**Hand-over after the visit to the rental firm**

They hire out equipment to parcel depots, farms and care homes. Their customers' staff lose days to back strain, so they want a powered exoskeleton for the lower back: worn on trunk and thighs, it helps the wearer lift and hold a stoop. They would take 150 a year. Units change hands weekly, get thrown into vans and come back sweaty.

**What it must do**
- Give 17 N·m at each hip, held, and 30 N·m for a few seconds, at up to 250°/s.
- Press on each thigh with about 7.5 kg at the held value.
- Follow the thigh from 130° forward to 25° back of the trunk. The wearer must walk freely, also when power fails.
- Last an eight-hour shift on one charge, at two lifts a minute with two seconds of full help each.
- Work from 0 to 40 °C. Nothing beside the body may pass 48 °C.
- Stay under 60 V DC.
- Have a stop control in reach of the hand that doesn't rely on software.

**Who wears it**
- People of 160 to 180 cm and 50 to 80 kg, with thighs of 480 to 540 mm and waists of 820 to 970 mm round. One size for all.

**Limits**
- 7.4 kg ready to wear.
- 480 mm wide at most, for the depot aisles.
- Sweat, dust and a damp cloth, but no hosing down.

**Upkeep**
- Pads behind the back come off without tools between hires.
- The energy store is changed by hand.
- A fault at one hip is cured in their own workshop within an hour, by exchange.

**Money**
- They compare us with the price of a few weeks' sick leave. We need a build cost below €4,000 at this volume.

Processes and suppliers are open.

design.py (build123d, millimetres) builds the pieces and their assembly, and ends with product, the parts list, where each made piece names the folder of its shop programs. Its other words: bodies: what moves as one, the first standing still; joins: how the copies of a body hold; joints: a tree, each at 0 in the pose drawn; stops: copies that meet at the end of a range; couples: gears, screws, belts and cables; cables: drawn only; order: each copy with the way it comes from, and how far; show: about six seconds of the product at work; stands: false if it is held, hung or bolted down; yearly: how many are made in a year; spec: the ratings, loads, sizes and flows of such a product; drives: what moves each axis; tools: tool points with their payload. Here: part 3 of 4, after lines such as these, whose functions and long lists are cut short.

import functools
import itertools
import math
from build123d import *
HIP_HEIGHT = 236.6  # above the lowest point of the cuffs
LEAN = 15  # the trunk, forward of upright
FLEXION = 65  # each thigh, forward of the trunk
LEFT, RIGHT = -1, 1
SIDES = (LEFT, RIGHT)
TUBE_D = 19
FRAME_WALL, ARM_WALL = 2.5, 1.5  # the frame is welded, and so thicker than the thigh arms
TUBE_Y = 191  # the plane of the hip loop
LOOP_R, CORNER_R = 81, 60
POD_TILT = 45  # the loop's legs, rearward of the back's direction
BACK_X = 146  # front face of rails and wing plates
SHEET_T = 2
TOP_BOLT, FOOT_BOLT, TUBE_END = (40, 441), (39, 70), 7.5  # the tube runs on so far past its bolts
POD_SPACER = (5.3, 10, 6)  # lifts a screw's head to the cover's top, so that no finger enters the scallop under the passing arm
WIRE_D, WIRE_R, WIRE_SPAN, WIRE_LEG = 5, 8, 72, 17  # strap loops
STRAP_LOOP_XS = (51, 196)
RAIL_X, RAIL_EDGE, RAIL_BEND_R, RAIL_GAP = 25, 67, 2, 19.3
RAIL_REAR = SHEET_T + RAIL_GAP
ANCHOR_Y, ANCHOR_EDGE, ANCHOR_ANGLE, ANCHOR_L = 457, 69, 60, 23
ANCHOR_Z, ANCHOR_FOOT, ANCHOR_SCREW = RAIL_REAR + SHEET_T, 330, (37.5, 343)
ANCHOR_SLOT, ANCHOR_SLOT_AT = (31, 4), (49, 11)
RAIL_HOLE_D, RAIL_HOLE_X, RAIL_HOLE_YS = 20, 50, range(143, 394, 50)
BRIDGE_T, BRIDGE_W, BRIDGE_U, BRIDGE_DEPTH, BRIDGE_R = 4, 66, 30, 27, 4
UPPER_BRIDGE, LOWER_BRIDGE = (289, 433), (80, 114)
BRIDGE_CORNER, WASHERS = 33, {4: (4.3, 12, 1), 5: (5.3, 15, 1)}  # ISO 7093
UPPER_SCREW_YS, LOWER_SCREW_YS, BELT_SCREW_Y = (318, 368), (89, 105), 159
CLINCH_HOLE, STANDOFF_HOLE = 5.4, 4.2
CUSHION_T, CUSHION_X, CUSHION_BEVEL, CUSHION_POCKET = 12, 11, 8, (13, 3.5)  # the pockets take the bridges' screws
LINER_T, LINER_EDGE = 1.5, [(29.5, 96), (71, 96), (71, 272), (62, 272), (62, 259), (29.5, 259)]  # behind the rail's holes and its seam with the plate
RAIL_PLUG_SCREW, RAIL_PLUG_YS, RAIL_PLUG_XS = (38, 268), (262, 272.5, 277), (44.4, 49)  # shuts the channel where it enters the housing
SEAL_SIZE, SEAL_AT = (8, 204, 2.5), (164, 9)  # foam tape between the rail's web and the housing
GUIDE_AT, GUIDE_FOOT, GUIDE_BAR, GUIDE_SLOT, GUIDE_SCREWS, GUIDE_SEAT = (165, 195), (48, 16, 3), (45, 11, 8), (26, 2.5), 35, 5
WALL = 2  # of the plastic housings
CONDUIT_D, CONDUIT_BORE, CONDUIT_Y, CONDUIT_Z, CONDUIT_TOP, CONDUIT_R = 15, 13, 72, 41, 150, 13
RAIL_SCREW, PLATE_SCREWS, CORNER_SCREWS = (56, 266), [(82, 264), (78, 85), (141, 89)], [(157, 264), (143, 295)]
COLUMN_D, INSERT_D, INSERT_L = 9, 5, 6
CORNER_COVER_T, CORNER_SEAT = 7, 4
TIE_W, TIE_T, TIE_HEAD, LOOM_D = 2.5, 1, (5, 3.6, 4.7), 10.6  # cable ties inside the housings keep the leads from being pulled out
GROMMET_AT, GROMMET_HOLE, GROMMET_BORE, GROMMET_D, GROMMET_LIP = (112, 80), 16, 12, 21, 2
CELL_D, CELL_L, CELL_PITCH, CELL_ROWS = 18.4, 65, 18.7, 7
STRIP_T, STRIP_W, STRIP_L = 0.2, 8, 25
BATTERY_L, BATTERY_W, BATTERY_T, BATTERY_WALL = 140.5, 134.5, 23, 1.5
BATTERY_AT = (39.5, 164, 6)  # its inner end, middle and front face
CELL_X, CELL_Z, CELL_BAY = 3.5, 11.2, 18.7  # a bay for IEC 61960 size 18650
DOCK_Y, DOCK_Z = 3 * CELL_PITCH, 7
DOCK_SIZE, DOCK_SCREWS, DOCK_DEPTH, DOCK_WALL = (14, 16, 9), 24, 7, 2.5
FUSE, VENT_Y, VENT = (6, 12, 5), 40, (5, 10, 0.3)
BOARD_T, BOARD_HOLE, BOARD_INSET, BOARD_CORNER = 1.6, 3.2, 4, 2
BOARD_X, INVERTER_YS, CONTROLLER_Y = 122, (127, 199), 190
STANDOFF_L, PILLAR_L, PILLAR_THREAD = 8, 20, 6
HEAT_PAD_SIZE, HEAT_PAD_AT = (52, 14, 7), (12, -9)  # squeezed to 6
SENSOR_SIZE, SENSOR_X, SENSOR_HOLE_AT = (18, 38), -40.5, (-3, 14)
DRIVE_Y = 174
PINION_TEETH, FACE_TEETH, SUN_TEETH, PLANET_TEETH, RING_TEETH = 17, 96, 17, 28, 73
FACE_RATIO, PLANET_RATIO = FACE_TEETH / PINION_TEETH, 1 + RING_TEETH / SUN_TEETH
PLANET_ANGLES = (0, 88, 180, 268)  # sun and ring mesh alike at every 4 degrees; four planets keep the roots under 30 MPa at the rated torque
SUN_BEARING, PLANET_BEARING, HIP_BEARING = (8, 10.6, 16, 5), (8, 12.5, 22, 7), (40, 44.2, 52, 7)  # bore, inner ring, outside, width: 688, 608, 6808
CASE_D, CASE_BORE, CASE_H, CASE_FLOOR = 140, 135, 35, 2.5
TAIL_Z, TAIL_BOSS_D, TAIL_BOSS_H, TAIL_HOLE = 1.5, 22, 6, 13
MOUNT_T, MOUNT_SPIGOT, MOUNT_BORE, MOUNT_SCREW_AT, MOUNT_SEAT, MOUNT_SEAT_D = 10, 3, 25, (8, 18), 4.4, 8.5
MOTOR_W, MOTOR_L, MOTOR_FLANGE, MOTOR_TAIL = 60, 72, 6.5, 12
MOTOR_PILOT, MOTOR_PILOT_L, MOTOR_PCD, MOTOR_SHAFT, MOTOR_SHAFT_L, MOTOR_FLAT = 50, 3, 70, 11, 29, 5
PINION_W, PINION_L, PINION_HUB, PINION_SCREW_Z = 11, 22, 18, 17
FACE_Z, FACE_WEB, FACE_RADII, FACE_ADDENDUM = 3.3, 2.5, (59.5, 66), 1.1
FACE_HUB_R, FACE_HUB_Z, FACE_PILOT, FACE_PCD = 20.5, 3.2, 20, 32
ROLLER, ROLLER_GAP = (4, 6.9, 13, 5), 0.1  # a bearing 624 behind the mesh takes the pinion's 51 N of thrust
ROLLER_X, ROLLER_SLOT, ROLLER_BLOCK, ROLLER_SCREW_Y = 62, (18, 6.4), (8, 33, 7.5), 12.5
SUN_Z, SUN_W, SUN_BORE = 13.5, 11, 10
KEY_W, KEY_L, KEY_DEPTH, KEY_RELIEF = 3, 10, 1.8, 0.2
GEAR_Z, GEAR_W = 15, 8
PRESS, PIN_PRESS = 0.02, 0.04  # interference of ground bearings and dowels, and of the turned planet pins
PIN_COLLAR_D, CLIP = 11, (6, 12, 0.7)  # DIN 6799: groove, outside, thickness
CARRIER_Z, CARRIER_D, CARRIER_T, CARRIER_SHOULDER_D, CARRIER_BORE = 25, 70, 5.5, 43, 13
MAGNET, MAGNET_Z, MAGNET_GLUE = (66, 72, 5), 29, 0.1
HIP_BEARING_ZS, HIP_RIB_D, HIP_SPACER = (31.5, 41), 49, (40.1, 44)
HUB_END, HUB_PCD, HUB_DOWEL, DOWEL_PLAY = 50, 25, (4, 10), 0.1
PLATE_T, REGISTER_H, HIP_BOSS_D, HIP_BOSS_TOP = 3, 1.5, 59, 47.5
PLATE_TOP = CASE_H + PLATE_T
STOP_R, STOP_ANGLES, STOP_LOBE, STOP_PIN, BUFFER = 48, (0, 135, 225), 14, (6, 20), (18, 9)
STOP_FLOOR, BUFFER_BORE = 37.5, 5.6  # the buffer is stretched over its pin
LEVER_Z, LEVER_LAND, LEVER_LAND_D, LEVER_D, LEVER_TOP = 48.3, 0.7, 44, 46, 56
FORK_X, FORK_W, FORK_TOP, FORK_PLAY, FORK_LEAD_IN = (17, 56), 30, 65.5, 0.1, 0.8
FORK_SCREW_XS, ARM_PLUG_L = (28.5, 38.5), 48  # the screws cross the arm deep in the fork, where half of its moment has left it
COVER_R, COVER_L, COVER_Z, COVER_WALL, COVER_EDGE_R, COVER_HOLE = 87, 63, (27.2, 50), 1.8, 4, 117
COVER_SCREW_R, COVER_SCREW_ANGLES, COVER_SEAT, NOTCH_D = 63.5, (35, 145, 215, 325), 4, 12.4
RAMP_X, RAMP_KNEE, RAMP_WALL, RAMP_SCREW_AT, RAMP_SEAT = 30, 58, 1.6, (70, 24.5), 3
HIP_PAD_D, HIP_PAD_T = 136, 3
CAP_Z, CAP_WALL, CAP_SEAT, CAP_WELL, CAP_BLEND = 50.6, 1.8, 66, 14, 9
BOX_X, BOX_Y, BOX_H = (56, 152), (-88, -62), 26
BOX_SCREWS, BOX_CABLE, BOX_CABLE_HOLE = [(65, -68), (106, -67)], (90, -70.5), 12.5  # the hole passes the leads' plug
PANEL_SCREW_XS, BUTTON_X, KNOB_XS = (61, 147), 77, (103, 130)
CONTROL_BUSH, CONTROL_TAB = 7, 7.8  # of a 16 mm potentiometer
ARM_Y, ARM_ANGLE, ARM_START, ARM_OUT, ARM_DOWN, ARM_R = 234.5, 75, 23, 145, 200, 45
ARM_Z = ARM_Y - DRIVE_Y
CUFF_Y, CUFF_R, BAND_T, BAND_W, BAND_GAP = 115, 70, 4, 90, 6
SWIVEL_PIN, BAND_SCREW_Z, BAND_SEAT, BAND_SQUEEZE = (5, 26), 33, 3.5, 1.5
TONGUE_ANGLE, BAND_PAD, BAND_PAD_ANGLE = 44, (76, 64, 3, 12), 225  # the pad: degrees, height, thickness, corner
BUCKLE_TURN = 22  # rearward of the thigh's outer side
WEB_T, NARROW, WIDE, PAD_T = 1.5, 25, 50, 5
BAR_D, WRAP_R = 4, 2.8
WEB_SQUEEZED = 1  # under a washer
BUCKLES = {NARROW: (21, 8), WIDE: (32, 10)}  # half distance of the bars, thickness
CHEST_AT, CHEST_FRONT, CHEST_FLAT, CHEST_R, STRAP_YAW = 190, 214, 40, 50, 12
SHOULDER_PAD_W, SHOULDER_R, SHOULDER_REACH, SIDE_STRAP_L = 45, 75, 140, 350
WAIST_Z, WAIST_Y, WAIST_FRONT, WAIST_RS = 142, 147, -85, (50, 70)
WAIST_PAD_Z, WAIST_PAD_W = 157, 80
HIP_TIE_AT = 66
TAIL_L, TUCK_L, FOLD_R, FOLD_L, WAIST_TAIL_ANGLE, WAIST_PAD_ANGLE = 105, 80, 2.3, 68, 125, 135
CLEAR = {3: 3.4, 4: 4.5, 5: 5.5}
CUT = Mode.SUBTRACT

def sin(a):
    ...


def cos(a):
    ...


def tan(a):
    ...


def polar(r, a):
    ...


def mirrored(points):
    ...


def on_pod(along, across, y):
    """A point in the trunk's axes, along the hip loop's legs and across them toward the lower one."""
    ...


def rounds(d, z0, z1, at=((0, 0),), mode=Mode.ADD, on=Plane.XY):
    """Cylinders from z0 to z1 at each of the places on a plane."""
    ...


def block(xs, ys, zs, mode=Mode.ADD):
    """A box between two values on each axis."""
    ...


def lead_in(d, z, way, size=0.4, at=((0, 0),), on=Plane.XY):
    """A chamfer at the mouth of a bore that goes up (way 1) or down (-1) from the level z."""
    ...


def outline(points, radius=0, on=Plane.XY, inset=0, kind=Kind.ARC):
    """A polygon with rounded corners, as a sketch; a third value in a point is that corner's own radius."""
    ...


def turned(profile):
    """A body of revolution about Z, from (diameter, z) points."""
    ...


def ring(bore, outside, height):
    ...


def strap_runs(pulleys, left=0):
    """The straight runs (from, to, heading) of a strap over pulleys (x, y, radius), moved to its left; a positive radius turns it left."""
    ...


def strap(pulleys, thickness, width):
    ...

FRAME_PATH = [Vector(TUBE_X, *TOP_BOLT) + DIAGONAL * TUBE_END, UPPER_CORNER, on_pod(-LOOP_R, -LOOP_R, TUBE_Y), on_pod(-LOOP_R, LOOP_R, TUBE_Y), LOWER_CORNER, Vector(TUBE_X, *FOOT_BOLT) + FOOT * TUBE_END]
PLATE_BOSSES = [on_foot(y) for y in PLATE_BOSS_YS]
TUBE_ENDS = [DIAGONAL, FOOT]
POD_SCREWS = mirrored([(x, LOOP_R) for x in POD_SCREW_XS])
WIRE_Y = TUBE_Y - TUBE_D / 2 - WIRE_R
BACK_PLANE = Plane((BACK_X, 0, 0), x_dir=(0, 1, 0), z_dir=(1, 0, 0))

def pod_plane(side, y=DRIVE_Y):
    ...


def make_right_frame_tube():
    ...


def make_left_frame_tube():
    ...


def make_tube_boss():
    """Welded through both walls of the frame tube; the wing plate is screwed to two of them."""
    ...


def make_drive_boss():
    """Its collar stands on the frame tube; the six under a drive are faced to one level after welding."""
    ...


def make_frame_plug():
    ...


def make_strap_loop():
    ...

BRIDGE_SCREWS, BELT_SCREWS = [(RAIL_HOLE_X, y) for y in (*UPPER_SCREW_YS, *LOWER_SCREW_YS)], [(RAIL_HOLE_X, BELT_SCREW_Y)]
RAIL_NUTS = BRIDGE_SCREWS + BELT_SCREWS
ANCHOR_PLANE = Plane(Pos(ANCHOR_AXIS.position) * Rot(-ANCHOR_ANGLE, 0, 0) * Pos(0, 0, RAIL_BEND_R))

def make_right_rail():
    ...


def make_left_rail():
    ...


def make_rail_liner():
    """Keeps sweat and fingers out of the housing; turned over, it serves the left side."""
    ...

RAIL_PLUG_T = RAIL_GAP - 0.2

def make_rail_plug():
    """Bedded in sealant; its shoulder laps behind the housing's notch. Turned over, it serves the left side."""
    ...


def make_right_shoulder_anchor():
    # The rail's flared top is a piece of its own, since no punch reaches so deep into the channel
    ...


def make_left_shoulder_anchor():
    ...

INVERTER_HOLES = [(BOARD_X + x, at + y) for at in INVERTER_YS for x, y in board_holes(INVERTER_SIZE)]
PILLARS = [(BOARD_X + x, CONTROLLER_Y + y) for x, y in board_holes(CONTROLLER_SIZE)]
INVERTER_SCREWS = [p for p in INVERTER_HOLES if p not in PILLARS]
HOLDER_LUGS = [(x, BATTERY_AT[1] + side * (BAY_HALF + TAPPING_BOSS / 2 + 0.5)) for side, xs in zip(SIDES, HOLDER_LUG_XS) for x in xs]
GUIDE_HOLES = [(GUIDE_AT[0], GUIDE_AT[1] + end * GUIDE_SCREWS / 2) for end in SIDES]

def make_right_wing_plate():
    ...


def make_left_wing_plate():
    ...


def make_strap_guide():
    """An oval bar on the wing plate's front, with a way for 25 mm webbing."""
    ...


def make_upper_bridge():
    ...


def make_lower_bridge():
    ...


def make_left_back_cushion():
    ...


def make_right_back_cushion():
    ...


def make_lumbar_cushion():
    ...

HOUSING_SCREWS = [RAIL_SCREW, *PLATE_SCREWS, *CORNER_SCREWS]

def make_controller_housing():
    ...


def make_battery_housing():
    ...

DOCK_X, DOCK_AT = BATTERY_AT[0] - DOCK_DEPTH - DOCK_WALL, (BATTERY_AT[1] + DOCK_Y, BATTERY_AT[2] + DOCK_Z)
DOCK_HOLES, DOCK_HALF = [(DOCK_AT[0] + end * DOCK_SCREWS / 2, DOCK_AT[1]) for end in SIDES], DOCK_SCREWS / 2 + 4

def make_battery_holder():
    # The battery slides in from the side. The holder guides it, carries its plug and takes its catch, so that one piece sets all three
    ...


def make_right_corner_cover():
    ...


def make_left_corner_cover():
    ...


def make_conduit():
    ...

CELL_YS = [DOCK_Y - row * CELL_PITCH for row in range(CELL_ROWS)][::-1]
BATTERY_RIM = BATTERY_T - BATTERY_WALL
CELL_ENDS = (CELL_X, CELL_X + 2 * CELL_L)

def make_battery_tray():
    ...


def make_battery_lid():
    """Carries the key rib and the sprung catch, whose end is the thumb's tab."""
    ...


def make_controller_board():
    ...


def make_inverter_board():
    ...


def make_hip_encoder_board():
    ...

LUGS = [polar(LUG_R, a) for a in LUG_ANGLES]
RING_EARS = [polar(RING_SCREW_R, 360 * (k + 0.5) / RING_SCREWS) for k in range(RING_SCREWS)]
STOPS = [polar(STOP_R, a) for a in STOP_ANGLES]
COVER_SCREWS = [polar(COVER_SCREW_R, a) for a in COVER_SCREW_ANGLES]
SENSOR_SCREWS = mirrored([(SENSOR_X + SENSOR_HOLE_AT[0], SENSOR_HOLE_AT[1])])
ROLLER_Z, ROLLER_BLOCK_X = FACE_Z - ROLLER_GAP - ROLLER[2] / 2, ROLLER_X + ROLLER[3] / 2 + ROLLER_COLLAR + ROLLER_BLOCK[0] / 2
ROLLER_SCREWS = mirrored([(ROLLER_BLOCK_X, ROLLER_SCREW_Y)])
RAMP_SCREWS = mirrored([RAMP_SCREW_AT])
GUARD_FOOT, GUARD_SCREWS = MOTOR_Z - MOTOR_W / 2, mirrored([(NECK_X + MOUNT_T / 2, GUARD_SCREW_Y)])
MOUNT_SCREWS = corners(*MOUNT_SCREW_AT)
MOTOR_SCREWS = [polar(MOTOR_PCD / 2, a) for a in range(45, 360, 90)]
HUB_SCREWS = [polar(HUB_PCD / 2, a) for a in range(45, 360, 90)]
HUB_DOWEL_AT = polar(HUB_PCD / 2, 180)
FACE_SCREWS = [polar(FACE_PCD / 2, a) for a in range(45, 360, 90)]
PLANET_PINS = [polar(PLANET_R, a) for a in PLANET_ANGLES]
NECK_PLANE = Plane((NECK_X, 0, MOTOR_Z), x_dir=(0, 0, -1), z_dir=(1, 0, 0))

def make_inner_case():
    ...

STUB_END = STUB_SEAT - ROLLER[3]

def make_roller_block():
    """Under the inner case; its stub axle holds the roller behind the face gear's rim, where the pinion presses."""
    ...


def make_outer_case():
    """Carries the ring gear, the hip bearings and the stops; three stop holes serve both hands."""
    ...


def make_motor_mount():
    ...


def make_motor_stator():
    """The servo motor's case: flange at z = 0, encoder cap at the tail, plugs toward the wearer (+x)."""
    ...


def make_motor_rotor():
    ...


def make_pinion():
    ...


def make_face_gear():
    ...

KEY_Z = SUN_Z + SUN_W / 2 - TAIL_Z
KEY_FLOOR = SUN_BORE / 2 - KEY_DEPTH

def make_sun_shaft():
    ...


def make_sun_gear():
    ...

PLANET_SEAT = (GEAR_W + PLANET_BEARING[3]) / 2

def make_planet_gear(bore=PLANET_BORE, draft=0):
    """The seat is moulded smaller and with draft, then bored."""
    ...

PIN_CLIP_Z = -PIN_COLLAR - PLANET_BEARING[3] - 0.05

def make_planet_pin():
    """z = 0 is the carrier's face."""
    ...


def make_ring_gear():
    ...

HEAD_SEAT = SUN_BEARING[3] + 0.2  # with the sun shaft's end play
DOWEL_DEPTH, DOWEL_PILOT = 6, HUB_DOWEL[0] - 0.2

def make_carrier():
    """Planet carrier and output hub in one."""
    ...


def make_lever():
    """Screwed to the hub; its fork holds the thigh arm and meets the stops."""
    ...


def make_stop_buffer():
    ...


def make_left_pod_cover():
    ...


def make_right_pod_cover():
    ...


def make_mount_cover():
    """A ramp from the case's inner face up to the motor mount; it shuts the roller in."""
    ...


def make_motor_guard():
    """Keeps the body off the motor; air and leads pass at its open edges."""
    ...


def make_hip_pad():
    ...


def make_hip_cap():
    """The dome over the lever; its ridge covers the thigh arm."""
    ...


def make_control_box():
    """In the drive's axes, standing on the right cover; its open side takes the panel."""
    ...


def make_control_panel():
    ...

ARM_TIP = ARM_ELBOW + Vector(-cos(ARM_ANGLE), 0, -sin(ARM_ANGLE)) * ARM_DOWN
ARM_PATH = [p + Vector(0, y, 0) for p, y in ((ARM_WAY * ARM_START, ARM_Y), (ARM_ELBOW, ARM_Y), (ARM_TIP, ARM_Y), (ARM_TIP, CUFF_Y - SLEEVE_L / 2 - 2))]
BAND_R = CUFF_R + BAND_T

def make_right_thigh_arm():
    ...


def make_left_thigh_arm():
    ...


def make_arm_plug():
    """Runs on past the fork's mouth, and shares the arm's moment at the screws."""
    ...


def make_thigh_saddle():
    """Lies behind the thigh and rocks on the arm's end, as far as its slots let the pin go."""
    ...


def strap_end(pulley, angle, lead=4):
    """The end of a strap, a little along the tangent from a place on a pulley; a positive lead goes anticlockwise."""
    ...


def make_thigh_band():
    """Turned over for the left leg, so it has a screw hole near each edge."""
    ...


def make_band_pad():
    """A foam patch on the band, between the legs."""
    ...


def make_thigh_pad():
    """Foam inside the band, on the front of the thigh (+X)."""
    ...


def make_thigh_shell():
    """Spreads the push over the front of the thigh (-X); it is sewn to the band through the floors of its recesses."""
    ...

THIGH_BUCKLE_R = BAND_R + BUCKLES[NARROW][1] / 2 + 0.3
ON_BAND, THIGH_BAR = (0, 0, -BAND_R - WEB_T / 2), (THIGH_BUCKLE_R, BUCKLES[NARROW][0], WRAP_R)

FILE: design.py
TO_THIGH_BAR = [strap_end(ON_BAND, 38, 3), ON_BAND, THIGH_BAR]
THIGH_TAB_PATH = [*TO_THIGH_BAR, (*polar(BAND_R + 1.5 * WEB_T + 0.2, 31), 0)]
FOLD_X, FOLD_YS = THIGH_BUCKLE_R + WRAP_R, (THIGH_BAR[1] + 10, THIGH_BAR[1] + 5 + FOLD_L)  # the tail lies in three layers under a keeper
THIGH_STRAP_PATH = [*TO_THIGH_BAR, (FOLD_X + FOLD_R, FOLD_YS[1], -FOLD_R), (FOLD_X + 3 * FOLD_R, FOLD_YS[0], FOLD_R), (FOLD_X + 4 * FOLD_R, FOLD_YS[1], 0)]

CHEST_PLANE = Plane(Pos(on_pod(CHEST_AT, -LOOP_R, 0)) * Rot(0, 90 - ANCHOR_ANGLE, 0))
CHEST_Y = TUBE_Y - TUBE_D / 2 - 1.5 * WEB_T
CHEST_TAIL = Vector(-CHEST_FRONT, CHEST_FLAT) + Vector(polar(TAIL_L, 90 - STRAP_YAW)) + Vector(polar(4, 180 - STRAP_YAW))
CHEST_PATH = [
    (-20, CHEST_Y, 0), (-CHEST_FRONT + (CHEST_Y - CHEST_R - CHEST_FLAT) * tan(STRAP_YAW) + CHEST_R / cos(STRAP_YAW), CHEST_Y - CHEST_R, CHEST_R),
    (-CHEST_FRONT + CHEST_R, CHEST_FLAT - CHEST_R * tan(STRAP_YAW / 2), CHEST_R), (-CHEST_FRONT - WRAP_R, BUCKLES[WIDE][0], -WRAP_R), (CHEST_TAIL.X, CHEST_TAIL.Y, 0)]
TIE_R = (TUBE_D + WEB_T) / 2
CHEST_TIE_PATH = [(50, -TIE_R, 0), (0, 0, -TIE_R), (30, -TIE_R + WEB_T + 5.1, 5), (50, -TIE_R + WEB_T + 0.1, 0)]
HIP_TIE_Y = WAIST_Y + WEB_T - WIRE_Y
HIP_TIE_PATH = [(46, HIP_TIE_Y, 0), (18, HIP_TIE_Y + 6, -6), (0, 0, -WRAP_R - (WIRE_D - BAR_D) / 2), (15, -9, 0)]

WAIST_BACK = BACK_X - WEB_T / 2
WAIST_CORNERS = [(WAIST_FRONT + WAIST_RS[0], WAIST_Y - WAIST_RS[0], -WAIST_RS[0]), (WAIST_BACK - WAIST_RS[1], WAIST_Y - WAIST_RS[1], -WAIST_RS[1])]
WAIST_TAIL = (*WAIST_CORNERS[0][:2], WAIST_RS[0] + WEB_T + 0.2)
WAIST_HALF = [strap_end(WAIST_TAIL, WAIST_TAIL_ANGLE, -4), WAIST_TAIL, (WAIST_FRONT - WRAP_R, BUCKLES[WIDE][0], WRAP_R), *WAIST_CORNERS]
WAIST_PATH = WAIST_HALF + [(x, -y, r) for x, y, r in WAIST_HALF[::-1]]
PAD_INSET = (WEB_T + PAD_T) / 2
WAIST_PAD_CORNERS = [(x, y, r + PAD_INSET) for x, y, r in WAIST_CORNERS]
WAIST_PAD_PATH = [strap_end(WAIST_PAD_CORNERS[0], WAIST_PAD_ANGLE), *WAIST_PAD_CORNERS, (WAIST_BACK - PAD_INSET, 62, 0)]

# The shoulder strap's axes: origin in the anchor's slot, x forward and a little outward, y square to the anchor.
ANCHOR_AT = CHEST_PLANE.to_local_coords(BACK_PLANE.from_local_coords(ANCHOR_PLANE.from_local_coords((*ANCHOR_SLOT_AT, SHEET_T / 2))))
STRAP_WAY = Vector(-cos(STRAP_YAW), sin(STRAP_YAW), 0)
STRAP_LANDING = (Vector(-CHEST_FRONT, CHEST_FLAT, 0) - ANCHOR_AT).dot(STRAP_WAY) + WEB_T
STRAP_DROP = 90 - ANCHOR_ANGLE - LEAN  # brings the strap level over the shoulder
NECK_PULLEY = (55, WRAP_R - 100, -100)
STRAP_LEVEL = NECK_PULLEY[0] * sin(STRAP_DROP) + NECK_PULLEY[1] * cos(STRAP_DROP) - NECK_PULLEY[2]
SHOULDER_PULLEY = (SHOULDER_REACH, (STRAP_LEVEL - SHOULDER_R - SHOULDER_REACH * sin(STRAP_DROP)) / cos(STRAP_DROP), -SHOULDER_R)
SHOULDER_TAIL = WRAP_R - WEB_T - 0.1  # doubled back through a slider, which sets the strap's length
SLIDER_AT = (43, (WRAP_R + SHOULDER_TAIL) / 2)
TAIL_BEND, BELT_TOP = (*NECK_PULLEY[:2], SHOULDER_TAIL - NECK_PULLEY[1]), WIDE / 2 - ANCHOR_AT.Z  # past the slider the tail is tucked between strap and pad
SHOULDER_RUN = [
    strap_end(TAIL_BEND, 90 - STRAP_DROP, -TUCK_L), TAIL_BEND, (32, SHOULDER_TAIL - 5, 5), (20, 5 - WRAP_R, -5), (WRAP_R - 0.6, 0, -WRAP_R), NECK_PULLEY, SHOULDER_PULLEY,
    (STRAP_LANDING + 30, BELT_TOP + 16, 30), (STRAP_LANDING - FOLD_R, BELT_TOP - WIDE - 0.3, -FOLD_R)]
SHOULDER_PATH = [*SHOULDER_RUN, (STRAP_LANDING - 2 * FOLD_R + 5, BELT_TOP + 2, -5), (STRAP_LANDING - WEB_T - 0.2, BELT_TOP + 16, 0)]  # it ends in a loop, through which the chest belt slides
UNDER_STRAP = strap_runs(SHOULDER_RUN, -PAD_INSET)
PAD_DROP = Vector(polar(WEB_T + 0.3, UNDER_STRAP[-2][2]))  # room for the tail; the pad is sewn on in front of the shoulder
PAD_ENDS, PAD_PULLEY = (UNDER_STRAP[-3][0] + PAD_DROP, (UNDER_STRAP[-2][0] + UNDER_STRAP[-2][1]) / 2), Vector(SHOULDER_PULLEY[:2]) + PAD_DROP
SHOULDER_PAD_PATH = [(PAD_ENDS[0].X, PAD_ENDS[0].Y, 0), (PAD_PULLEY.X, PAD_PULLEY.Y, PAD_INSET - SHOULDER_R), (PAD_ENDS[1].X, PAD_ENDS[1].Y, 0)]

# The side strap's axes: origin on top of the shoulder strap, x outward, y up.
SEAM = strap_runs(SHOULDER_RUN, WEB_T)[-3][1] - Vector(polar(NARROW - 6, -STRAP_DROP))
SEAM_AT = ANCHOR_AT + STRAP_WAY * SEAM.X + Vector(0, 0, SEAM.Y)
SEAM_UP = STRAP_WAY * sin(STRAP_DROP) + Vector(0, 0, cos(STRAP_DROP))
SEAM_SLOPE = math.degrees(math.asin(SEAM_UP.Y))
SIDE_X = CHEST_Y + WEB_T - SEAM_AT.Y
SIDE_PATH = [(*polar(-NARROW / 2, -SEAM_SLOPE), 0), (SIDE_X - SHOULDER_R, -(SHOULDER_R + (SIDE_X - SHOULDER_R) * sin(SEAM_SLOPE)) / cos(SEAM_SLOPE), -SHOULDER_R), (SIDE_X, -SIDE_STRAP_L, 0)]


def make_thigh_strap():
    return strap(THIGH_STRAP_PATH, WEB_T, NARROW)


def make_thigh_tab():
    return strap(THIGH_TAB_PATH, WEB_T, NARROW)


def make_chest_belt():
    return strap(CHEST_PATH, WEB_T, WIDE)


def make_chest_tie():
    return strap(CHEST_TIE_PATH, WEB_T, NARROW)


def make_hip_tie():
    return strap(HIP_TIE_PATH, WEB_T, NARROW)


def make_waist_belt():
    with BuildPart() as belt:
        add(strap(WAIST_PATH, WEB_T, WIDE))
        rounds(CLEAR[4], BACK_X - WEB_T, BACK_X, [(side * RAIL_HOLE_X, BELT_SCREW_Y - WAIST_Z) for side in SIDES], CUT, Plane.YZ)
    return belt.part


def make_waist_pad():
    return strap(WAIST_PAD_PATH, PAD_T, WAIST_PAD_W)


def make_shoulder_strap():
    return strap(SHOULDER_PATH, WEB_T, NARROW)


def make_shoulder_pad():
    return strap(SHOULDER_PAD_PATH, PAD_T, SHOULDER_PAD_W)


def make_side_strap():
    return strap(SIDE_PATH, WEB_T, NARROW)


# ======================================================================== Bought pieces


def buckle_half(width, way):
    """The body of one half of a side-release buckle, with its strap bar; the strap runs along x."""
    reach, thick = BUCKLES[width]
    half = width / 2 + 3.5
    with BuildPart() as part:
        extrude(outline([(0, -thick / 2), (way * (reach - 8), -thick / 2), (way * (reach + 3), -2.5), (way * (reach + 3), 2.5), (way * (reach - 8), thick / 2), (0, thick / 2)], on=Plane.XZ), half, both=True)
        block((way * (reach - 5.5), way * (reach + 4)), (-width / 2 - 0.5, width / 2 + 0.5), (-thick, thick), CUT)
        rounds(BAR_D, -half, half, [(way * reach, 0)], on=Plane.XZ)
    return part.part


def make_buckle_socket(width):
    reach, thick = BUCKLES[width]
    with BuildPart() as socket:
        add(buckle_half(width, -1))
        block((7 - reach, 0), (-width / 2, width / 2), (1.5 - thick / 2, thick / 2 - 1.5), CUT)
        rounds(reach / 2.2, -thick, thick, mirrored([(-reach / 2.4, width / 2 + 2.5)]), CUT)
    return socket.part


def make_buckle_plug(width):
    reach, thick = BUCKLES[width]
    with BuildPart() as plug:
        add(buckle_half(width, 1))
        block((3, reach - 8), (-width / 2, width / 2), (-thick, thick), CUT)
        for y in (2 - width / 2, 0, width / 2 - 2):
            block((8 - reach, 0), (y - 1.8, y + 1.8), (1.7 - thick / 2, thick / 2 - 1.7))
    return plug.part


def screw(m, length, head, key, key_depth):
    """head: (diameter, z) points from the shank outward and up."""
    with BuildPart() as part:
        top = head[-1][1]
        add(turned([(0, -length), (0.78 * m, -length), (m, 0.12 * m - length), *head, (0, top)]))
        with BuildSketch(Plane.XY.offset(top)):
            RegularPolygon(key / 2, 6, major_radius=False)
        extrude(amount=-key_depth, mode=CUT)
    return part.part


def make_socket_screw(m, length):  # ISO 4762
    d, key = {3: (5.5, 2.5), 4: (7, 3), 5: (8.5, 4)}[m]
    return screw(m, length, [(m, 0), (d, 0), (d, 0.9 * m), (0.9 * d, m)], key, 0.55 * m)


def make_button_screw(m, length):  # ISO 7380
    d, high, key = 1.9 * m, 0.55 * m, {3: 2, 4: 2.5, 5: 3}[m]
    return screw(m, length, [(m, 0), (d, 0), (d, 0.15 * high), (0.88 * d, 0.45 * high), (0.65 * d, 0.8 * high), (0.42 * d, high)], key, 0.6 * high)


def make_set_screw(m, length):  # ISO 4026
    return screw(m, length, [(m, 0)], m / 2, 1.5)


def make_tapping_screw():  # 2.9 x 9.5
    with BuildPart() as part:
        add(turned([(0, -9.5), (0.6, -9.5), (2.9, -7.2), (2.9, 0), (5.5, 0), (5.5, 1.4), (3.6, 2.4), (0, 2.4)]))
        block((-1.4, 1.4), (-0.3, 0.3), (1.2, 2.4), CUT)
        block((-0.3, 0.3), (-1.4, 1.4), (1.2, 2.4), CUT)
    return part.part


def hexagon(across, height, top):
    """A hexagon with a turned top, given as (diameter, z) points."""
    with BuildPart() as part:
        with BuildSketch():
            RegularPolygon(across / 2, 6, major_radius=False)
        extrude(amount=height)
        add(turned(top))
    return part.part


def make_lock_nut():  # ISO 7040 M5
    with BuildPart() as nut:
        add(hexagon(8, 4.7, [(0, 4.7), (7.5, 4.7), (6.4, 6.2), (0, 6.2)]))
        rounds(5, 0, 6.2, mode=CUT)
    return nut.part


def make_dome_nut():  # DIN 1587 M5
    with BuildPart() as nut:
        add(hexagon(8, 4, [(0, 4), (7.6, 4), (7.6, 6.2), (6.6, 8.1), (3.8, 9.5), (0, 10)]))
        rounds(5, 0, 6, mode=CUT)
    return nut.part


def make_pillar():
    with BuildPart() as pillar:
        rounds(6.49, 0, PILLAR_L)
        chamfer(pillar.edges().filter_by(GeomType.CIRCLE), 0.44)
        with BuildSketch():
            RegularPolygon(5.5 / 2, 6, major_radius=False, rotation=30)
        extrude(amount=PILLAR_L, mode=Mode.INTERSECT)
        add(turned([(0, 0), (2.35, 0), (2.35, -0.75), (3, -0.75), (3, 0.3 - PILLAR_THREAD), (2.4, -PILLAR_THREAD), (0, -PILLAR_THREAD)]))
        rounds(3, PILLAR_L - PILLAR_THREAD, PILLAR_L, mode=CUT)
    return pillar.part


def make_clinch_nut():
    return turned([(4, -0.9), (CLINCH_HOLE, -0.9), (CLINCH_HOLE, 0), (7.9, 0), (7.9, 2), (4, 2)])


def make_insert():
    return turned([(4, -INSERT_L), (INSERT_D, -INSERT_L), (INSERT_D, 0), (4, 0)])


def make_dowel(d, length):  # ISO 2338 and ISO 8734
    return turned([(0, 0), (0.8 * d, 0), (d, 0.1 * d), (d, length - 0.1 * d), (0.8 * d, length), (0, length)])


def make_clip():  # DIN 6799
    with BuildPart() as clip:
        add(ring(*CLIP))
        block((0, CLIP[1]), (-0.42 * CLIP[0], 0.42 * CLIP[0]), (0, CLIP[2]), CUT)
    return clip.part


def make_key():  # DIN 6885 A
    with BuildPart() as key:
        with BuildSketch():
            SlotOverall(KEY_L, KEY_W)
        extrude(amount=KEY_W)
        chamfer(key.faces().sort_by(Axis.Z)[0].edges() + key.faces().sort_by(Axis.Z)[-1].edges(), 0.2)
    return key.part


def make_inner_ring(size):
    return ring(size[0], size[1], size[3])


def make_outer_ring(size, gap=0.6):
    return ring(size[1] + gap, size[2], size[3])


def make_grommet():
    with BuildPart() as grommet:
        rounds(GROMMET_D, 0, GROMMET_LIP)
        rounds(GROMMET_D, -SHEET_T - GROMMET_LIP, -SHEET_T)
        fillet(grommet.edges().filter_by(GeomType.CIRCLE), 0.4 * GROMMET_LIP)
        rounds(GROMMET_HOLE, -SHEET_T, 0)
        rounds(GROMMET_BORE, -SHEET_T - GROMMET_LIP, GROMMET_LIP, mode=CUT)
        fillet(grommet.edges().filter_by(GeomType.CIRCLE).filter_by(lambda e: abs(e.radius - GROMMET_BORE / 2) < 0.01), 0.2 * GROMMET_LIP)
    return grommet.part


def make_cable_tie(bundle):
    """Drawn closed round a bundle along z, its head toward -y."""
    long, high, wide = TIE_HEAD
    with BuildPart() as tie:
        rounds(bundle + 2 * TIE_T, -TIE_W / 2, TIE_W / 2)
        block((-long / 2, long / 2), (-bundle / 2 - high, 0), (-wide / 2, wide / 2))
        rounds(bundle, -wide, wide, mode=CUT)
    return tie.part


def make_end_cap():
    """A ribbed plug; z = 0 is the tube's end."""
    bore = TUBE_D - 2 * ARM_WALL
    with BuildPart() as cap:
        add(turned([(0, 1), (0, 3), (TUBE_D - 2.4, 3), (TUBE_D, 1.8), (TUBE_D, 0), (bore - 2.4, 0), (bore - 2.4, -11), (bore - 4.8, -11), (bore - 4.8, 1)]))
        with Locations(*[(0, 0, -2.4 * k) for k in range(1, 5)]):
            add(ring(bore - 3, bore + 0.08, 0.9))
    return cap.part


def make_strap_slider():
    """Three bars that pinch the doubled webbing; the strap runs along x, its width along z."""
    half, grip = NARROW / 2 + 0.5, WEB_T - 0.2
    with BuildPart() as slider:
        for side in SIDES:
            extrude(outline([(-10, -3.5), (10, -3.5), (10, 3.5), (-10, 3.5)], 2, Plane.XY.offset(side * half)), side * 3)
        for x, side in ((-7.5, 1), (0, -1), (7.5, 1)):
            block((x - 1.5, x + 1.5), (side * grip, side * 3.3), (-half, half))
    return slider.part


def make_strap_keeper():
    """A clip round the three layers of a tail; the strap runs along z."""
    x, y = 2 * FOLD_R + WEB_T / 2 - 0.1, NARROW / 2 + 0.3
    with BuildPart() as keeper:
        with BuildSketch():
            RectangleRounded(2 * x + 3, 2 * y + 3, 2)
            Rectangle(2 * x, 2 * y, mode=CUT)
        extrude(amount=5, both=True)
    return keeper.part


def make_cell():
    return turned([(0, 0), (17.6, 0), (CELL_D, 0.5), (CELL_D, 63.3), (17.6, 63.8), (6.6, 63.8), (6.6, CELL_L), (0, CELL_L)])


def slab(length, width, height):
    with BuildPart() as part:
        block((-length / 2, length / 2), (-width / 2, width / 2), (0, height))
    return part.part


def make_vent():
    return turned([(0, 0), (VENT[1], 0), (VENT[1], VENT[2]), (0, VENT[2])])


DOCK_PINS = [(-4, 0), (4, 0)]


def make_battery_socket():
    """In the battery's axes, level with its own middle."""
    length, width, height = DOCK_SIZE
    with BuildPart() as socket:
        block((0, length), (-width / 2, width / 2), (-height / 2, height / 2))
        block((BATTERY_WALL, length), (-width / 2, width / 2), (BATTERY_WALL - DOCK_Z, 0))
        rounds(3.1, 0, 9, DOCK_PINS, CUT, Plane.YZ)
        lead_in(3.1, 0, 1, 1, DOCK_PINS, Plane.YZ)
    return socket.part


def make_battery_plug():
    _, width, height = DOCK_SIZE
    with BuildPart() as plug:
        block((-DOCK_DEPTH, 0), (-width / 2, width / 2), (-height / 2, height / 2))
        block((-DOCK_DEPTH, 4.5 - DOCK_DEPTH), (-DOCK_HALF, DOCK_HALF), (-height / 2, height / 2))
        rounds(3, 0, 8, DOCK_PINS, on=Plane.YZ)
        chamfer(plug.edges().group_by(Axis.X)[-1], 0.8)
        rounds(3, -DOCK_DEPTH, 0, [(side * DOCK_SCREWS / 2, 0) for side in SIDES], CUT, Plane.YZ)
    return plug.part


def make_rotary_control():
    """A 16 mm potentiometer or rotary switch; z = 0 is the panel's back."""
    with BuildPart() as control:
        add(turned([(0, -8.5), (16.5, -8.5), (16.5, 0), (7, 0), (7, CONTROL_BUSH), (6, CONTROL_BUSH), (6, 15), (0, 15)]))
        block((-17.5, 0), (-6.5, 6.5), (-4.5, -3))  # solder lugs
        block((-1.2, 1.2), (CONTROL_TAB - 0.5, CONTROL_TAB + 0.4), (-1, 1.5))  # the tab that keeps it from turning
    return control.part


def make_panel_nut(m):
    with BuildPart() as nut:
        add(hexagon(m + 3, 2, [(0, 0), (m + 1, 0), (m + 1, 2), (0, 2)]))
        rounds(m, 0, 2, mode=CUT)
    return nut.part


def make_knob():
    with BuildPart() as knob:
        add(turned([(13, 0), (18, 0), (17, 6), (0, 8), (0, 2.5), (13, 2.5)]))
        extrude(outline([(-8.5, 5), (8.5, 5), (7.5, 15), (-7.5, 15)], 1, Plane.XZ), 2.5, both=True)
        rounds(9, 5, 14)
        rounds(7.6, 0, 5, mode=CUT)
        rounds(6 - 2 * PRESS, 0, 13, mode=CUT)
    return knob.part


def make_stop_button():
    """z = 0 is the panel's face; the head stands above the knobs."""
    return turned([(0, -18), (12, -18), (12, 0), (15, 0), (15, 6), (11, 6), (11, 11), (18, 12), (18, 16), (12, 18), (0, 18.5)])


# ======================================================================== Places

TRUNK = Pos(0, 0, HIP_HEIGHT) * Rot(0, -LEAN, 0)
THIGH = TRUNK * Rot(0, FLEXION, 0)
BACK = TRUNK * BACK_PLANE.location
CHEST = TRUNK * CHEST_PLANE.location
BATTERY = BACK * Pos(-BATTERY_AT[0], *BATTERY_AT[1:]) * Rot(0, 0, 180)
DOCK = BATTERY * Pos(0, -DOCK_Y, DOCK_Z)
OVER = Rot(180, 0, 0)
HUB_ANGLE = 180 - POD_TILT - ARM_ANGLE + FLEXION
SUN_ANGLE = {s: s * HUB_ANGLE * PLANET_RATIO + 180 / SUN_TEETH for s in SIDES}
POD = {s: TRUNK * pod_plane(s).location for s in SIDES}
HUB = {s: POD[s] * Rot(0, 0, s * HUB_ANGLE) for s in SIDES}
SUN = {s: POD[s] * Rot(0, 0, SUN_ANGLE[s]) for s in SIDES}
MOUNT = {s: POD[s] * NECK_PLANE.location for s in SIDES}
MOTOR = {s: MOUNT[s] * Pos(0, 0, MOUNT_T) for s in SIDES}
ROTOR = {s: MOTOR[s] * Rot(0, 0, SUN_ANGLE[s] * FACE_RATIO) for s in SIDES}
PIN = {s: [HUB[s] * Pos(*p) for p in PLANET_PINS] for s in SIDES}
PLANET = {s: [pin * Rot(0, 0, (s * HUB_ANGLE + a) * (1 - RING_TEETH / PLANET_TEETH) - s * HUB_ANGLE) for a, pin in zip(PLANET_ANGLES, PIN[s])] for s in SIDES}
CUFF = {s: THIGH * Pos(0, s * CUFF_Y, ARM_TIP.Z) for s in SIDES}
BAND = {s: CUFF[s] * Rot(0, 0, s * (90 - BUCKLE_TURN)) * Rot(90 - s * 90, 0, 0) for s in SIDES}
BUCKLE = Plane((0, 0, 0), x_dir=(0, 1, 0), z_dir=(1, 0, 0)).location
THIGH_BUCKLES = [BAND[s] * Pos(THIGH_BUCKLE_R, 0, 0) * BUCKLE for s in SIDES]
BELT_BUCKLES = [CHEST * Pos(-CHEST_FRONT - WRAP_R, 0, 0) * BUCKLE, TRUNK * Pos(WAIST_FRONT - WRAP_R, 0, WAIST_Z) * BUCKLE]
PANEL = POD[RIGHT] * Pos(0, BOX_Y[0], COVER_Z[1]) * Rot(90, 0, 0)
SENSOR = {s: POD[s] * Pos(SENSOR_X, 0, PLATE_TOP) for s in SIDES}
INVERTER = dict(zip(SIDES, (BACK * Pos(BOARD_X, y, STANDOFF_L) for y in INVERTER_YS)))
CONTROLLER_Z = STANDOFF_L + BOARD_T + PILLAR_L
CONTROLLER = BACK * Pos(BOARD_X, CONTROLLER_Y, CONTROLLER_Z)
STOPS_USED = {LEFT: (STOPS[0], STOPS[1]), RIGHT: (STOPS[0], STOPS[2])}

ALONG = Rot(0, 90, 0)
HIP_SPACER_Z, HIP_SHIM_Z = (z + HIP_BEARING[3] for z in HIP_BEARING_ZS)
PLANET_BEARING_Z = GEAR_Z + PLANET_SEAT - PLANET_BEARING[3]
CELLS = [(row, column) for row in range(CELL_ROWS) for column in (0, 1) if row or column]
PROTECTION, PROTECTION_X = (46, 16, 8), 42  # the battery's protection module


def upright(origin, x, y, side=RIGHT):
    """The place of a piece whose own x and y lie along these, mirrored for the left side."""
    origin, x, y = (Vector(v.X, side * v.Y, v.Z) for v in (origin, x, y))
    return Plane(origin, x_dir=x, z_dir=x.cross(y)).location


def tie_place(along, y, side):
    return TRUNK * upright(on_pod(along, -LOOP_R, y), on_pod(0, -1, 0), Vector(0, 1, 0), side)


def on_back(places, z, turn=Rot(0, 0, 0), sides=SIDES):
    return [BACK * Pos(s * x, y, z) * turn for s in sides for x, y in places]


def turned_over(thickness):
    """The places of a flat piece on the right rail's flange and, turned over, on the left one's."""
    return [BACK * Pos(0, 0, SHEET_T + thickness) * Rot(0, 180, 0), BACK * Pos(0, 0, SHEET_T)]


def on_each(frames, places, z, turn=Rot(0, 0, 0)):
    return [frames[s] * Pos(x, y, z) * turn for s in SIDES for x, y in places]


def copies(piece, places):
    return [place * piece for place in places]


def both(frames, piece, z=0, turn=Rot(0, 0, 0)):
    return copies(piece, on_each(frames, [(0, 0)], z, turn))


if __name__ == "__main__":
    assembly = Compound(children=[
        TRUNK * make_left_frame_tube(),  # Left frame tube-1
        TRUNK * make_right_frame_tube(),  # Right frame tube-1
        *copies(make_tube_boss(), on_back(PLATE_BOSSES, SHEET_T, OVER)),  # Tube boss
        *copies(make_drive_boss(), on_each(POD, POD_SCREWS, CASE_H)),  # Drive boss
        *copies(make_frame_plug(), [TRUNK * upright(end, Vector(1, 0, 0), way.cross(Vector(s, 0, 0)), s) for s in SIDES for end, way in zip((FRAME_PATH[0], FRAME_PATH[-1]), TUBE_ENDS)]),  # Frame plug
        *copies(make_strap_loop(), [POD[s] * Pos(x, -s * LOOP_R, WIRE_Y - DRIVE_Y) for s in SIDES for x in STRAP_LOOP_XS]),  # Strap loop
        BACK * make_left_rail(),  # Left rail-1
        BACK * make_right_rail(),  # Right rail-1
        BACK * make_left_wing_plate(),  # Left wing plate-1
        BACK * make_right_wing_plate(),  # Right wing plate-1
        BACK * make_left_shoulder_anchor(),  # Left shoulder anchor-1
        BACK * make_right_shoulder_anchor(),  # Right shoulder anchor-1
        *copies(make_button_screw(5, 30), on_back([TOP_BOLT], 0, OVER)),  # Top bolt
        *copies(make_button_screw(5, 30), on_back([FOOT_BOLT], 0, OVER)),  # Frame bolt
        *copies(make_button_screw(5, 12), on_back(PLATE_BOSSES, 0, OVER)),  # Plate screw
        *copies(make_dome_nut(), on_back([TOP_BOLT], ANCHOR_Z + SHEET_T)),  # Top nut
        *copies(make_lock_nut(), on_back([FOOT_BOLT], ANCHOR_Z)),  # Frame nut
        *copies(make_button_screw(4, 8), on_back([ANCHOR_SCREW], ANCHOR_Z + SHEET_T)),  # Anchor screw, thread lock
        *copies(make_clinch_nut(), on_back([ANCHOR_SCREW], RAIL_REAR, OVER)),  # Anchor nut
        *copies(make_clinch_nut(), on_back(RAIL_NUTS, SHEET_T)),  # Clinch nut
        *copies(make_rail_liner(), turned_over(LINER_T)),  # Rail liner
        *copies(make_rail_plug(), turned_over(RAIL_PLUG_T)),  # Rail plug
        *copies(make_tapping_screw(), on_back([RAIL_PLUG_SCREW], 0, OVER)),  # Rail plug screw
        *copies(slab(*SEAL_SIZE), [BACK * Pos(s * RAIL_X, *SEAL_AT) * Rot(0, -s * 90, 0) for s in SIDES]),  # Housing seal
        *copies(make_strap_guide(), on_back([GUIDE_AT], 0, OVER)),  # Strap guide
        *copies(make_tapping_screw(), on_back(GUIDE_HOLES, -GUIDE_SEAT, OVER)),  # Guide screw
        *copies(make_grommet(), on_back([GROMMET_AT], SHEET_T)),  # Grommet
        BACK * Pos(0, sum(UPPER_BRIDGE) / 2, 0) * make_upper_bridge(),  # Upper bridge-1
        BACK * Pos(0, sum(LOWER_BRIDGE) / 2, 0) * make_lower_bridge(),  # Lower bridge-1
        *copies(ring(*WASHERS[4]), on_back(BRIDGE_SCREWS, -BRIDGE_T, OVER)),  # Bridge washer
        *copies(make_button_screw(4, 10), on_back(BRIDGE_SCREWS, -BRIDGE_T - WASHERS[4][2], OVER)),  # Bridge screw
        BACK * Pos(-(BRIDGE_W + CUSHION_X) / 2, sum(UPPER_BRIDGE) / 2, -BRIDGE_T) * Rot(0, 180, 0) * make_left_back_cushion(),  # Left back cushion-1
        BACK * Pos((BRIDGE_W + CUSHION_X) / 2, sum(UPPER_BRIDGE) / 2, -BRIDGE_T) * Rot(0, 180, 0) * make_right_back_cushion(),  # Right back cushion-1
        *copies(make_lumbar_cushion(), [BACK * Pos(s * (BRIDGE_W + CUSHION_X) / 2, sum(LOWER_BRIDGE) / 2, -BRIDGE_T) * OVER * Rot(0, 0, 90 - s * 90) for s in SIDES]),  # Lumbar cushion
        BACK * make_battery_housing(),  # Battery housing-1
        BACK * make_controller_housing(),  # Controller housing-1
        BACK * make_battery_holder(),  # Battery holder-1
        *copies(make_tapping_screw(), on_back(HOLDER_LUGS, 0, OVER, [LEFT])),  # Holder screw
        BACK * make_left_corner_cover(),  # Left corner cover-1
        BACK * make_right_corner_cover(),  # Right corner cover-1
        BACK * Pos(0, CONDUIT_Y, CONDUIT_Z) * make_conduit(),  # Conduit-1
        *copies(make_cable_tie(LOOM_D), on_back([GROMMET_AT], SHEET_T + GROMMET_LIP + TIE_HEAD[2] / 2, Rot(0, 0, 180))),  # Loom tie
        *copies(make_insert(), on_back(HOUSING_SCREWS, SHEET_T, OVER)),  # Housing insert
        *copies(make_button_screw(4, 8), on_back([RAIL_SCREW, *PLATE_SCREWS], 0, OVER)),  # Housing screw
        *copies(make_button_screw(4, 12), on_back(CORNER_SCREWS, -CORNER_SEAT, OVER)),  # Corner screw
        BATTERY * make_battery_tray(),  # Battery tray-1
        BATTERY * Pos(0, 0, BATTERY_RIM) * make_battery_lid(),  # Battery lid-1
        *copies(make_cell(), [BATTERY * Pos(CELL_X + CELL_L * (column + 1 - row % 2), CELL_YS[row], CELL_Z) * Rot(0, 90 if row % 2 else -90, 0) for row, column in CELLS]),  # Cell
        *copies(slab(STRIP_W, STRIP_L, STRIP_T), [BATTERY * Pos(CELL_ENDS[1 - row % 2], CELL_YS[row] + CELL_PITCH / 2, CELL_Z) * Rot(0, -90 if row % 2 else 90, 0) for row in range(CELL_ROWS - 1)]),  # Cell strip
        BATTERY * Pos(PROTECTION_X, CELL_YS[0], BATTERY_WALL) * slab(*PROTECTION),  # Battery protection-1
        BATTERY * Pos(CELL_ENDS[1], CELL_YS[-1], CELL_Z) * ALONG * slab(*FUSE),  # Battery fuse-1
        BATTERY * Pos(BATTERY_L - BATTERY_WALL - VENT[2], VENT_Y, CELL_Z) * ALONG * make_vent(),  # Battery vent-1
        DOCK * make_battery_socket(),  # Battery socket-1
        DOCK * make_battery_plug(),  # Battery plug-1
        *copies(make_button_screw(3, 6), [BACK * Pos(-DOCK_X, y, z) * ALONG for y, z in DOCK_HOLES]),  # Plug screw
        *copies(ring(3, STANDOFF_HOLE, STANDOFF_L), on_back(INVERTER_HOLES, 0, sides=[RIGHT])),  # Standoff
        *copies(slab(*HEAT_PAD_SIZE), on_each(INVERTER, [HEAT_PAD_AT], SHEET_T - STANDOFF_L)),  # Thermal pad
        *both(INVERTER, make_inverter_board()),  # Inverter board
        *copies(make_pillar(), on_back(PILLARS, STANDOFF_L + BOARD_T, sides=[RIGHT])),  # Pillar
        CONTROLLER * make_controller_board(),  # Controller board-1
        *copies(make_button_screw(3, 6), on_back(INVERTER_SCREWS, STANDOFF_L + BOARD_T, sides=[RIGHT]) + on_back(PILLARS, CONTROLLER_Z + BOARD_T, sides=[RIGHT])),  # Board screw
        *both(POD, make_inner_case()),  # Inner case
        *both(POD, make_outer_case()),  # Outer case
        *copies(make_button_screw(4, 8), on_each(POD, LUGS, PLATE_TOP)),  # Case screw, thread lock
        *copies(ring(*POD_SPACER), on_each(POD, POD_SCREWS, PLATE_TOP)),  # Pod spacer
        *copies(make_socket_screw(5, 20), on_each(POD, POD_SCREWS, PLATE_TOP + POD_SPACER[2])),  # Pod screw
        *copies(make_roller_block(), on_each(POD, [(ROLLER_BLOCK_X, 0)], 0)),  # Roller block
        *copies(make_outer_ring(ROLLER, 0.2), on_each(POD, [(ROLLER_BLOCK_X + STUB_END, 0)], ROLLER_Z, ALONG)),  # Roller bearing outer ring
        *copies(make_inner_ring(ROLLER), on_each(POD, [(ROLLER_BLOCK_X + STUB_END, 0)], ROLLER_Z, ALONG)),  # Roller bearing inner ring
        *copies(make_button_screw(3, 12), on_each(POD, ROLLER_SCREWS, -ROLLER_BLOCK[2], OVER)),  # Roller screw, thread lock
        *both(MOUNT, make_motor_mount()),  # Motor mount
        *copies(make_button_screw(4, 12), on_each(MOUNT, MOUNT_SCREWS, MOUNT_SEAT)),  # Mount screw
        *both(MOTOR, make_motor_stator()),  # Motor stator
        *both(ROTOR, make_motor_rotor()),  # Motor rotor
        *copies(make_socket_screw(4, 16), on_each(MOTOR, MOTOR_SCREWS, MOTOR_FLANGE)),  # Motor screw
        *both(ROTOR, make_pinion(), -MOTOR_SHAFT_L),  # Pinion
        *copies(make_set_screw(4, 4), on_each(ROTOR, [(MOTOR_FLAT + 4, 0)], PINION_SCREW_Z - MOTOR_SHAFT_L, Rot(0, 90, 0))),  # Pinion set screw, thread lock
        *both(SUN, make_face_gear(), FACE_Z),  # Face gear
        *both(SUN, make_sun_shaft(), TAIL_Z),  # Sun shaft
        *copies(make_button_screw(3, 6), on_each(SUN, FACE_SCREWS, FACE_Z + FACE_HUB_Z, OVER)),  # Face gear screw, thread lock
        *both(SUN, make_sun_gear(), SUN_Z),  # Sun gear
        *copies(make_key(), on_each(SUN, [(KEY_FLOOR, 0)], TAIL_Z + KEY_Z, Rot(0, 90, 0))),  # Sun key
        *both(POD, make_outer_ring(SUN_BEARING), TAIL_Z),  # Tail bearing outer ring
        *both(SUN, make_inner_ring(SUN_BEARING), TAIL_Z),  # Tail bearing inner ring
        *both(HUB, make_outer_ring(SUN_BEARING), CARRIER_Z + HEAD_SEAT - SUN_BEARING[3]),  # Head bearing outer ring
        *both(SUN, make_inner_ring(SUN_BEARING), CARRIER_Z + HEAD_SEAT - SUN_BEARING[3]),  # Head bearing inner ring
        *copies(make_planet_gear(), [p * Pos(0, 0, GEAR_Z) for s in SIDES for p in PLANET[s]]),  # Planet gear
        *copies(make_outer_ring(PLANET_BEARING), [p * Pos(0, 0, PLANET_BEARING_Z) for s in SIDES for p in PLANET[s]]),  # Planet bearing outer ring
        *copies(make_inner_ring(PLANET_BEARING), on_each(HUB, PLANET_PINS, PLANET_BEARING_Z)),  # Planet bearing inner ring
        *copies(make_planet_pin(), on_each(HUB, PLANET_PINS, CARRIER_Z)),  # Planet pin
        *copies(make_clip(), on_each(HUB, PLANET_PINS, CARRIER_Z + PIN_CLIP_Z - CLIP[2])),  # Planet clip
        *both(POD, make_ring_gear(), GEAR_Z),  # Ring gear
        *copies(make_socket_screw(3, 16), on_each(POD, RING_EARS, GEAR_Z, OVER)),  # Ring screw, thread lock
        *both(HUB, make_carrier(), CARRIER_Z),  # Carrier
        *both(HUB, ring(*MAGNET), MAGNET_Z),  # Hip encoder magnet
        *both(SENSOR, make_hip_encoder_board()),  # Hip encoder board
        *copies(make_button_screw(3, 6), on_each(POD, SENSOR_SCREWS, PLATE_TOP + BOARD_T)),  # Encoder screw
        *copies(make_outer_ring(HIP_BEARING), [POD[s] * Pos(0, 0, z) for s in SIDES for z in HIP_BEARING_ZS]),  # Hip bearing outer ring
        *copies(make_inner_ring(HIP_BEARING), [HUB[s] * Pos(0, 0, z) for s in SIDES for z in HIP_BEARING_ZS]),  # Hip bearing inner ring
        *both(HUB, ring(*HIP_SPACER, HIP_BEARING_ZS[1] - HIP_SPACER_Z), HIP_SPACER_Z),  # Hip spacer
        *both(HUB, ring(*HIP_SPACER, LEVER_Z - HIP_SHIM_Z), HIP_SHIM_Z),  # Hip shim
        *both(HUB, make_lever(), LEVER_Z),  # Lever
        *copies(make_dowel(*HUB_DOWEL), on_each(HUB, [HUB_DOWEL_AT], HUB_END - DOWEL_DEPTH)),  # Hub dowel
        *copies(make_socket_screw(5, 16), on_each(HUB, HUB_SCREWS, LEVER_TOP)),  # Hub screw, thread lock
        *copies(make_dowel(*STOP_PIN), [POD[s] * Pos(*p, STOP_FLOOR) for s in SIDES for p in STOPS_USED[s]]),  # Stop pin
        *copies(make_stop_buffer(), [POD[s] * Pos(*p, HIP_BOSS_TOP) for s in SIDES for p in STOPS_USED[s]]),  # Stop buffer
        POD[LEFT] * make_left_pod_cover(),  # Left pod cover-1
        POD[RIGHT] * make_right_pod_cover(),  # Right pod cover-1
        *copies(make_button_screw(3, 8), on_each(POD, COVER_SCREWS, PLATE_TOP + COVER_SEAT)),  # Cover screw
        *both(POD, make_mount_cover()),  # Mount cover
        *copies(make_button_screw(3, 8), on_each(POD, RAMP_SCREWS, -RAMP_SEAT, OVER)),  # Mount cover screw
        *both(POD, make_motor_guard()),  # Motor guard
        *copies(make_button_screw(3, 8), on_each(POD, GUARD_SCREWS, GUARD_FOOT - RAMP_SEAT, OVER)),  # Guard screw
        *both(POD, make_hip_pad(), -HIP_PAD_T),  # Hip pad
        *both(HUB, make_hip_cap(), CAP_Z),  # Hip cap
        *both(HUB, make_button_screw(5, 16), CAP_SEAT),  # Cap screw
        POD[RIGHT] * Pos(0, 0, COVER_Z[1]) * make_control_box(),  # Control box-1
        PANEL * make_control_panel(),  # Control panel-1
        *copies(make_tapping_screw(), [POD[RIGHT] * Pos(*p, COVER_Z[1] - COVER_WALL) * OVER for p in BOX_SCREWS] + [PANEL * Pos(x, BOX_H / 2, WALL) for x in PANEL_SCREW_XS]),  # Box screw
        PANEL * Pos(KNOB_XS[0], BOX_H / 2, 0) * make_rotary_control(),  # Assist potentiometer-1
        PANEL * Pos(KNOB_XS[1], BOX_H / 2, 0) * make_rotary_control(),  # Power switch-1
        *copies(make_panel_nut(7), [PANEL * Pos(x, BOX_H / 2, WALL) for x in KNOB_XS]),  # Control nut
        *copies(make_knob(), [PANEL * Pos(x, BOX_H / 2, WALL + 0.5) for x in KNOB_XS]),  # Knob
        PANEL * Pos(BUTTON_X, BOX_H / 2, WALL) * make_stop_button(),  # Stop button-1
        PANEL * Pos(BUTTON_X, BOX_H / 2, 0) * OVER * make_panel_nut(12),  # Stop button nut-1
        THIGH * make_left_thigh_arm(),  # Left thigh arm-1
        THIGH * make_right_thigh_arm(),  # Right thigh arm-1
        *copies(make_arm_plug(), on_each(HUB, [(ARM_START, 0)], ARM_Z, Rot(0, -90, 0) * Rot(0, 0, 90))),  # Arm plug
        *copies(make_end_cap(), [THIGH * Pos(ARM_TIP.X, s * ARM_PATH[-1].Y, ARM_TIP.Z) * Rot(s * 90, 0, 0) for s in SIDES]),  # Arm end cap
        *copies(make_button_screw(4, 30), on_each(HUB, [(x, -FORK_W / 2) for x in FORK_SCREW_XS], ARM_Z, Rot(90, 0, 0))),  # Arm screw, thread lock
        *copies(make_dowel(*SWIVEL_PIN), on_each(CUFF, [(ARM_TIP.X, 0)], -SWIVEL_PIN[1] / 2)),  # Swivel pin
        *both(CUFF, make_thigh_saddle()),  # Thigh saddle
        *both(BAND, make_thigh_band()),  # Thigh band
        *both(BAND, make_band_pad(), 0, Rot(0, 0, BAND_PAD_ANGLE - BAND_PAD[0] / 2)),  # Band pad
        *copies(ring(*WASHERS[5]), on_each(CUFF, [(CUFF_R + BAND_SQUEEZE, 0)], BAND_SCREW_Z, Rot(0, -90, 0))),  # Band washer
        *copies(make_button_screw(5, 12), on_each(CUFF, [(CUFF_R + BAND_SQUEEZE - WASHERS[5][2], 0)], BAND_SCREW_Z, Rot(0, -90, 0))),  # Band screw
        *copies(make_dome_nut(), on_each(CUFF, [(BAND_R + BAND_SEAT, 0)], BAND_SCREW_Z, Rot(0, 90, 0))),  # Band nut
        *both(CUFF, make_thigh_pad(), 0, Rot(0, 0, 180)),  # Thigh pad
        *both(CUFF, make_thigh_shell()),  # Thigh shell
        *both(BAND, make_thigh_strap()),  # Thigh strap
        *both(BAND, make_thigh_tab(), 0, OVER),  # Thigh tab
        *copies(make_strap_keeper(), on_each(BAND, [(FOLD_X + 2 * FOLD_R, sum(FOLD_YS) / 2)], 0, Rot(90, 0, 0))),  # Strap keeper
        *copies(make_buckle_socket(NARROW), THIGH_BUCKLES),  # Thigh buckle socket
        *copies(make_buckle_plug(NARROW), THIGH_BUCKLES),  # Thigh buckle plug
        TRUNK * Pos(0, 0, WAIST_Z) * make_waist_belt(),  # Waist belt-1
        *copies(make_waist_pad(), [TRUNK * Pos(0, 0, WAIST_PAD_Z) * Rot(turn, 0, 0) for turn in (180, 0)]),  # Waist pad
        *copies(ring(*WASHERS[4]), on_back(BELT_SCREWS, -WEB_SQUEEZED, OVER)),  # Belt washer
        *copies(make_button_screw(4, 6), on_back(BELT_SCREWS, -WEB_SQUEEZED - WASHERS[4][2], OVER)),  # Belt screw
        *copies(make_hip_tie(), [tie_place(HIP_TIE_AT, WIRE_Y, s) for s in SIDES]),  # Hip tie
        *copies(make_chest_tie(), [tie_place(CHEST_AT, TUBE_Y, s) for s in SIDES]),  # Chest tie
        *copies(make_chest_belt(), [CHEST * OVER, CHEST]),  # Chest belt
        *copies(make_buckle_socket(WIDE), BELT_BUCKLES),  # Belt buckle socket
        *copies(make_buckle_plug(WIDE), BELT_BUCKLES),  # Belt buckle plug
        *copies(make_shoulder_strap(), [CHEST * upright(ANCHOR_AT, STRAP_WAY, Vector(0, 0, 1), s) for s in SIDES]),  # Shoulder strap
